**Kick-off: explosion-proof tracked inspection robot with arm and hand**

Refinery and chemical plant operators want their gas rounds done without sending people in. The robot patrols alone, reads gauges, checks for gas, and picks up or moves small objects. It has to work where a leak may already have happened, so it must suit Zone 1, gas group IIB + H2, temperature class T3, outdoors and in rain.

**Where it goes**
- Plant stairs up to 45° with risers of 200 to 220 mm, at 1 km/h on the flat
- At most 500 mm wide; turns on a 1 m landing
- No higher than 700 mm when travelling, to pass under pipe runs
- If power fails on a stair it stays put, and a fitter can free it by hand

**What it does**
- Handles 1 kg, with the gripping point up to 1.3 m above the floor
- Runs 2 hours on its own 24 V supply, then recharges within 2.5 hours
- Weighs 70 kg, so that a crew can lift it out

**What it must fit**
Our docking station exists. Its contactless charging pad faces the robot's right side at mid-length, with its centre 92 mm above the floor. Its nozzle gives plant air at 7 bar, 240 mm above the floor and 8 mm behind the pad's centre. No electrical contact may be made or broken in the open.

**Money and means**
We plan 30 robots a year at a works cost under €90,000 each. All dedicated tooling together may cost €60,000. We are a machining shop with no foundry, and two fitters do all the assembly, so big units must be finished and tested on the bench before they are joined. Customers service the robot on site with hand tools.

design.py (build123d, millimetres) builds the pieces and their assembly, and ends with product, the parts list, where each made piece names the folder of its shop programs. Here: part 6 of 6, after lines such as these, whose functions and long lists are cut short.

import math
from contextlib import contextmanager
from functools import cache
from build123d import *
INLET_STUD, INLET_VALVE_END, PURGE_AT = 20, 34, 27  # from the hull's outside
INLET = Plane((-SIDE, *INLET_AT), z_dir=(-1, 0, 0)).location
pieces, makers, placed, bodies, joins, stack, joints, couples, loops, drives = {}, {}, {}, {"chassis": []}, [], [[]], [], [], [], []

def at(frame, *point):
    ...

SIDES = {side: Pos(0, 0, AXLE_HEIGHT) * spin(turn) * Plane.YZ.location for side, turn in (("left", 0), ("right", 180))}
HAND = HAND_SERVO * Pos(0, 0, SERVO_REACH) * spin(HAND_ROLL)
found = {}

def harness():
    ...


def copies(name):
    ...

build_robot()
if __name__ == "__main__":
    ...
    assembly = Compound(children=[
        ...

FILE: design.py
        *copies("Worm nut"),  # Worm nut
        *copies("Clamp sleeve"),  # Clamp sleeve
        *copies("Elbow motor"),  # Elbow motor
        *copies("Elbow motor shaft"),  # Elbow motor shaft
        *copies("Cap screw M2.5x8"),  # Cap screw M2.5x8
        *copies("Elbow shaft"),  # Elbow shaft
        *copies("Key 12"),  # Key 12
        *copies("Worm wheel"),  # Worm wheel
        *copies("Dowel 4x8"),  # Dowel 4x8
        *copies("Sunk screw M3x8"),  # Sunk screw M3x8
        *copies("Upper lid"),  # Upper lid
        *copies("Right trim"),  # Right trim
        *copies("Left trim"),  # Left trim
        *copies("Button screw M3x5"),  # Button screw M3x5
        *copies("Sunk screw M3x5"),  # Sunk screw M3x5
        *copies("Button screw M3x12"),  # Button screw M3x12
        *copies("Button screw M3x10"),  # Button screw M3x10
        *copies("Cable block"),  # Cable block
        *copies("Cable seal 9x6"),  # Cable seal 9x6
        *copies("Cap screw M3x14"),  # Cap screw M3x14
        *copies("Right cheek"),  # Right cheek
        *copies("Forearm"),  # Forearm
        *copies("Grommet 9"),  # Grommet 9
        *copies("Grommet 6"),  # Grommet 6
        *copies("Barrel"),  # Barrel
        *copies("Twin seal 13x13"),  # Twin seal 13x13
        *copies("Cable seal 4x2"),  # Cable seal 4x2
        *copies("Bonded seal M3"),  # Bonded seal M3
        *copies("Cap screw M3x12"),  # Cap screw M3x12
        *copies("Forearm trim"),  # Forearm trim
        *copies("Wrist cover"),  # Wrist cover
        *copies("Microphone"),  # Microphone
        *copies("Ear washer"),  # Ear washer
        *copies("Wrist servo"),  # Wrist servo
        *copies("Wrist servo output"),  # Wrist servo output
        *copies("Slip ring"),  # Slip ring
        *copies("Slip ring rotor"),  # Slip ring rotor
        *copies("Cap screw M2.5x10"),  # Cap screw M2.5x10
        *copies("Yoke"),  # Yoke
        *copies("Twin seal 10x7"),  # Twin seal 10x7
        *copies("Wrist head"),  # Wrist head
        *copies("Bearing 6800 inner ring"),  # Bearing 6800 inner ring
        *copies("Bearing 6800 outer ring"),  # Bearing 6800 outer ring
        *copies("Lip seal 12x16"),  # Lip seal 12x16
        *copies("Twin seal 10x5"),  # Twin seal 10x5
        *copies("Cable seal 4x1.5"),  # Cable seal 4x1.5
        *copies("Hand servo"),  # Hand servo
        *copies("Hand servo output"),  # Hand servo output
        *copies("Wrist pin"),  # Wrist pin
        *copies("Wrist disc"),  # Wrist disc
        *copies("Leak sensor"),  # Leak sensor
        *copies("Hand flange"),  # Hand flange
        *copies("Palm"),  # Palm
        *copies("Short cable seal 4x2"),  # Short cable seal 4x2
        *copies("Grip housing"),  # Grip housing
        *copies("Grip motor"),  # Grip motor
        *copies("Grip motor shaft"),  # Grip motor shaft
        *copies("Grip nut"),  # Grip nut
        *copies("Bearing 6000 inner ring"),  # Bearing 6000 inner ring
        *copies("Bearing 6000 outer ring"),  # Bearing 6000 outer ring
        *copies("Nut circlip"),  # Nut circlip
        *copies("Grip rod"),  # Grip rod
        *copies("Grip pinion"),  # Grip pinion
        *copies("Lip seal 6x12"),  # Lip seal 6x12
        *copies("Palm post"),  # Palm post
        *copies("Palm ring"),  # Palm ring
        *copies("Grip can"),  # Grip can
        *copies("Arm vent"),  # Arm vent
        *copies("Spider"),  # Spider
        *copies("Spider race"),  # Spider race
        *copies("Spider ball"),  # Spider ball
        *copies("Race circlip"),  # Race circlip
        *copies("Finger link"),  # Finger link
        *copies("Dowel 3x8"),  # Dowel 3x8
        *copies("Spider cap"),  # Spider cap
        *copies("Spider ring"),  # Spider ring
        *copies("Knuckle"),  # Knuckle
        *copies("Finger tie"),  # Finger tie
        *copies("Finger tip"),  # Finger tip
        *copies("Second phalanx"),  # Second phalanx
        *copies("Tip cap"),  # Tip cap
        *copies("First phalanx"),  # First phalanx
        *copies("Dowel 3x14"),  # Dowel 3x14
        *copies("Finger pad"),  # Finger pad
        *copies("Palm pillar"),  # Palm pillar
        *copies("Palm plate"),  # Palm plate
        *copies("Camera tube"),  # Camera tube
        *copies("Grommet 5"),  # Grommet 5
        *copies("Hand camera"),  # Hand camera
        *copies("Left cheek"),  # Left cheek
        *copies("Dowel 5x24"),  # Dowel 5x24
        *copies("Cap screw M4x25"),  # Cap screw M4x25
        *copies("Shoulder cheek"),  # Shoulder cheek
        *copies("Sunk screw M3x14"),  # Sunk screw M3x14
        *copies("Black housing"),  # Black housing
        *copies("Bearing 6802 inner ring"),  # Bearing 6802 inner ring
        *copies("Bearing 6802 outer ring"),  # Bearing 6802 outer ring
        *copies("Lip seal 15x21"),  # Lip seal 15x21
        *copies("Encoder mount"),  # Encoder mount
        *copies("Loudspeaker"),  # Loudspeaker
        *copies("Shield"),  # Shield
        *copies("Turret plate"),  # Turret plate
        *copies("Grommet 18"),  # Grommet 18
        *copies("Arm driver"),  # Arm driver
        *copies("Cap screw M3x8"),  # Cap screw M3x8
        *copies("Arm guide"),  # Arm guide
        *copies("Sunk screw M4x16"),  # Sunk screw M4x16
        *copies("Slew gear"),  # Slew gear
        *copies("Cap screw M5x50"),  # Cap screw M5x50
        *copies("Slew bracket"),  # Slew bracket
        *copies("Slew motor"),  # Slew motor
        *copies("Slew motor shaft"),  # Slew motor shaft
        *copies("Slew pinion"),  # Slew pinion
        *copies("Cap screw M4x30"),  # Cap screw M4x30
        *copies("Hull floor"),  # Hull floor
        *copies("Floor seal"),  # Floor seal
        *copies("Neck seal"),  # Neck seal
        *copies("Neck plug"),  # Neck plug
        *copies("Breather"),  # Breather
        *copies("Foot seal"),  # Foot seal
        *copies("Battery case"),  # Battery case
        *copies("Sunk screw M5x12"),  # Sunk screw M5x12
        *copies("Battery pack"),  # Battery pack
        *copies("Battery pad"),  # Battery pad
        *copies("Charge fuse"),  # Charge fuse
        *copies("Battery lid"),  # Battery lid
        *copies("Dock supply"),  # Dock supply
        *copies("Flameproof gland"),  # Flameproof gland
        *copies("Contactor"),  # Contactor
        *copies("Charge relay"),  # Charge relay
        *copies("Cap screw M3x6"),  # Cap screw M3x6
        *copies("Spacer"),  # Spacer
        *copies("Interlock board"),  # Interlock board
        *copies("Cap screw M5x20"),  # Cap screw M5x20
        *copies("Pressure switch"),  # Pressure switch
        *copies("Terminal strip"),  # Terminal strip
        *copies("Barrier"),  # Barrier
        *copies("Tank saddle"),  # Tank saddle
        *copies("Air tank"),  # Air tank
        *copies("Air regulator"),  # Air regulator
        *copies("Fuse block"),  # Fuse block
        *copies("Tray"),  # Tray
        *copies("Clinch nut"),  # Clinch nut
        *copies("Computer"),  # Computer
        *copies("Radio"),  # Radio
        *copies("Link plate"),  # Link plate
        *copies("Button screw M4x12"),  # Button screw M4x12
        *copies("Key 28"),  # Key 28
        *copies("Inner beam"),  # Inner beam
        *copies("Flipper bush"),  # Flipper bush
        *copies("Inner plate"),  # Inner plate
        *copies("Flipper post"),  # Flipper post
        *copies("Belt guide"),  # Belt guide
        *copies("Tip wheel"),  # Tip wheel
        *copies("Tip axle"),  # Tip axle
        *copies("Tip spacer"),  # Tip spacer
        *copies("Sunk screw M6x20"),  # Sunk screw M6x20
        *copies("Hub wheel"),  # Hub wheel
        *copies("Drive bush"),  # Drive bush
        *copies("Cap screw M4x18"),  # Cap screw M4x18
        *copies("Flipper cords"),  # Flipper cords
        *copies("Flipper belt"),  # Flipper belt
        *copies("Hub flange"),  # Hub flange
        *copies("Tip flange"),  # Tip flange
        *copies("Outer beam"),  # Outer beam
        *copies("Flipper cover"),  # Flipper cover
        *copies("Hub cap"),  # Hub cap
        *copies("Sunk screw M8x25"),  # Sunk screw M8x25
    ])
    product = {
        "name": "Explosion-proof tracked inspection robot", "yearly": 30,
        "pieces": pieces, "bodies": bodies, "joins": joins, "joints": joints, "couples": couples, "loops": loops, "drives": drives, "order": stack[0], "cables": harness(),
        "tolerances": {"together": [["Second phalanx", "Finger tip"]]},  # the tip's two pins are tight in all three pieces, so their holes are reamed to size through the clamped set
        "tools": [{"on": "Palm-1", "at": at(HAND, 0, 0, 150), "payload_kg": 1}],
        "rolls": {"along": [0, -1, 0], "wheels": [[f"{side} track", found[side, -1, "drum"]] for side in SIDES]},
        "show": [
            {"move": {"front flippers": -75, "rear flippers": -70, "roll": 350}, "seconds": 2},
            {"move": {"turret": -95, "upper arm": -45, "forearm": 25, "wrist pitch": 45}, "seconds": 2},
            {"move": {"grip": 9}, "seconds": 0.7}, {"move": {"wrist roll": 45, "hand": 90}, "seconds": 1}, {"move": {"grip": 0}, "seconds": 0.5},
            {"move": {"front flippers": 0, "rear flippers": 0, "roll": 0, "turret": 0, "upper arm": 0, "forearm": 0, "wrist pitch": 0, "wrist roll": 0, "hand": 0}, "seconds": 2},
        ],
        "spec": {"grams": 70000, "volts": 24, "run_hours": 2,
                 "flows": [{"of": "air", "bar": 7, "in": at(INLET, 0, 0, 40), "out": at(INLET, 0, 0, 1 - INLET_STUD), "bore": 5}]},  # as far as the check valve; hoses take it on
    }
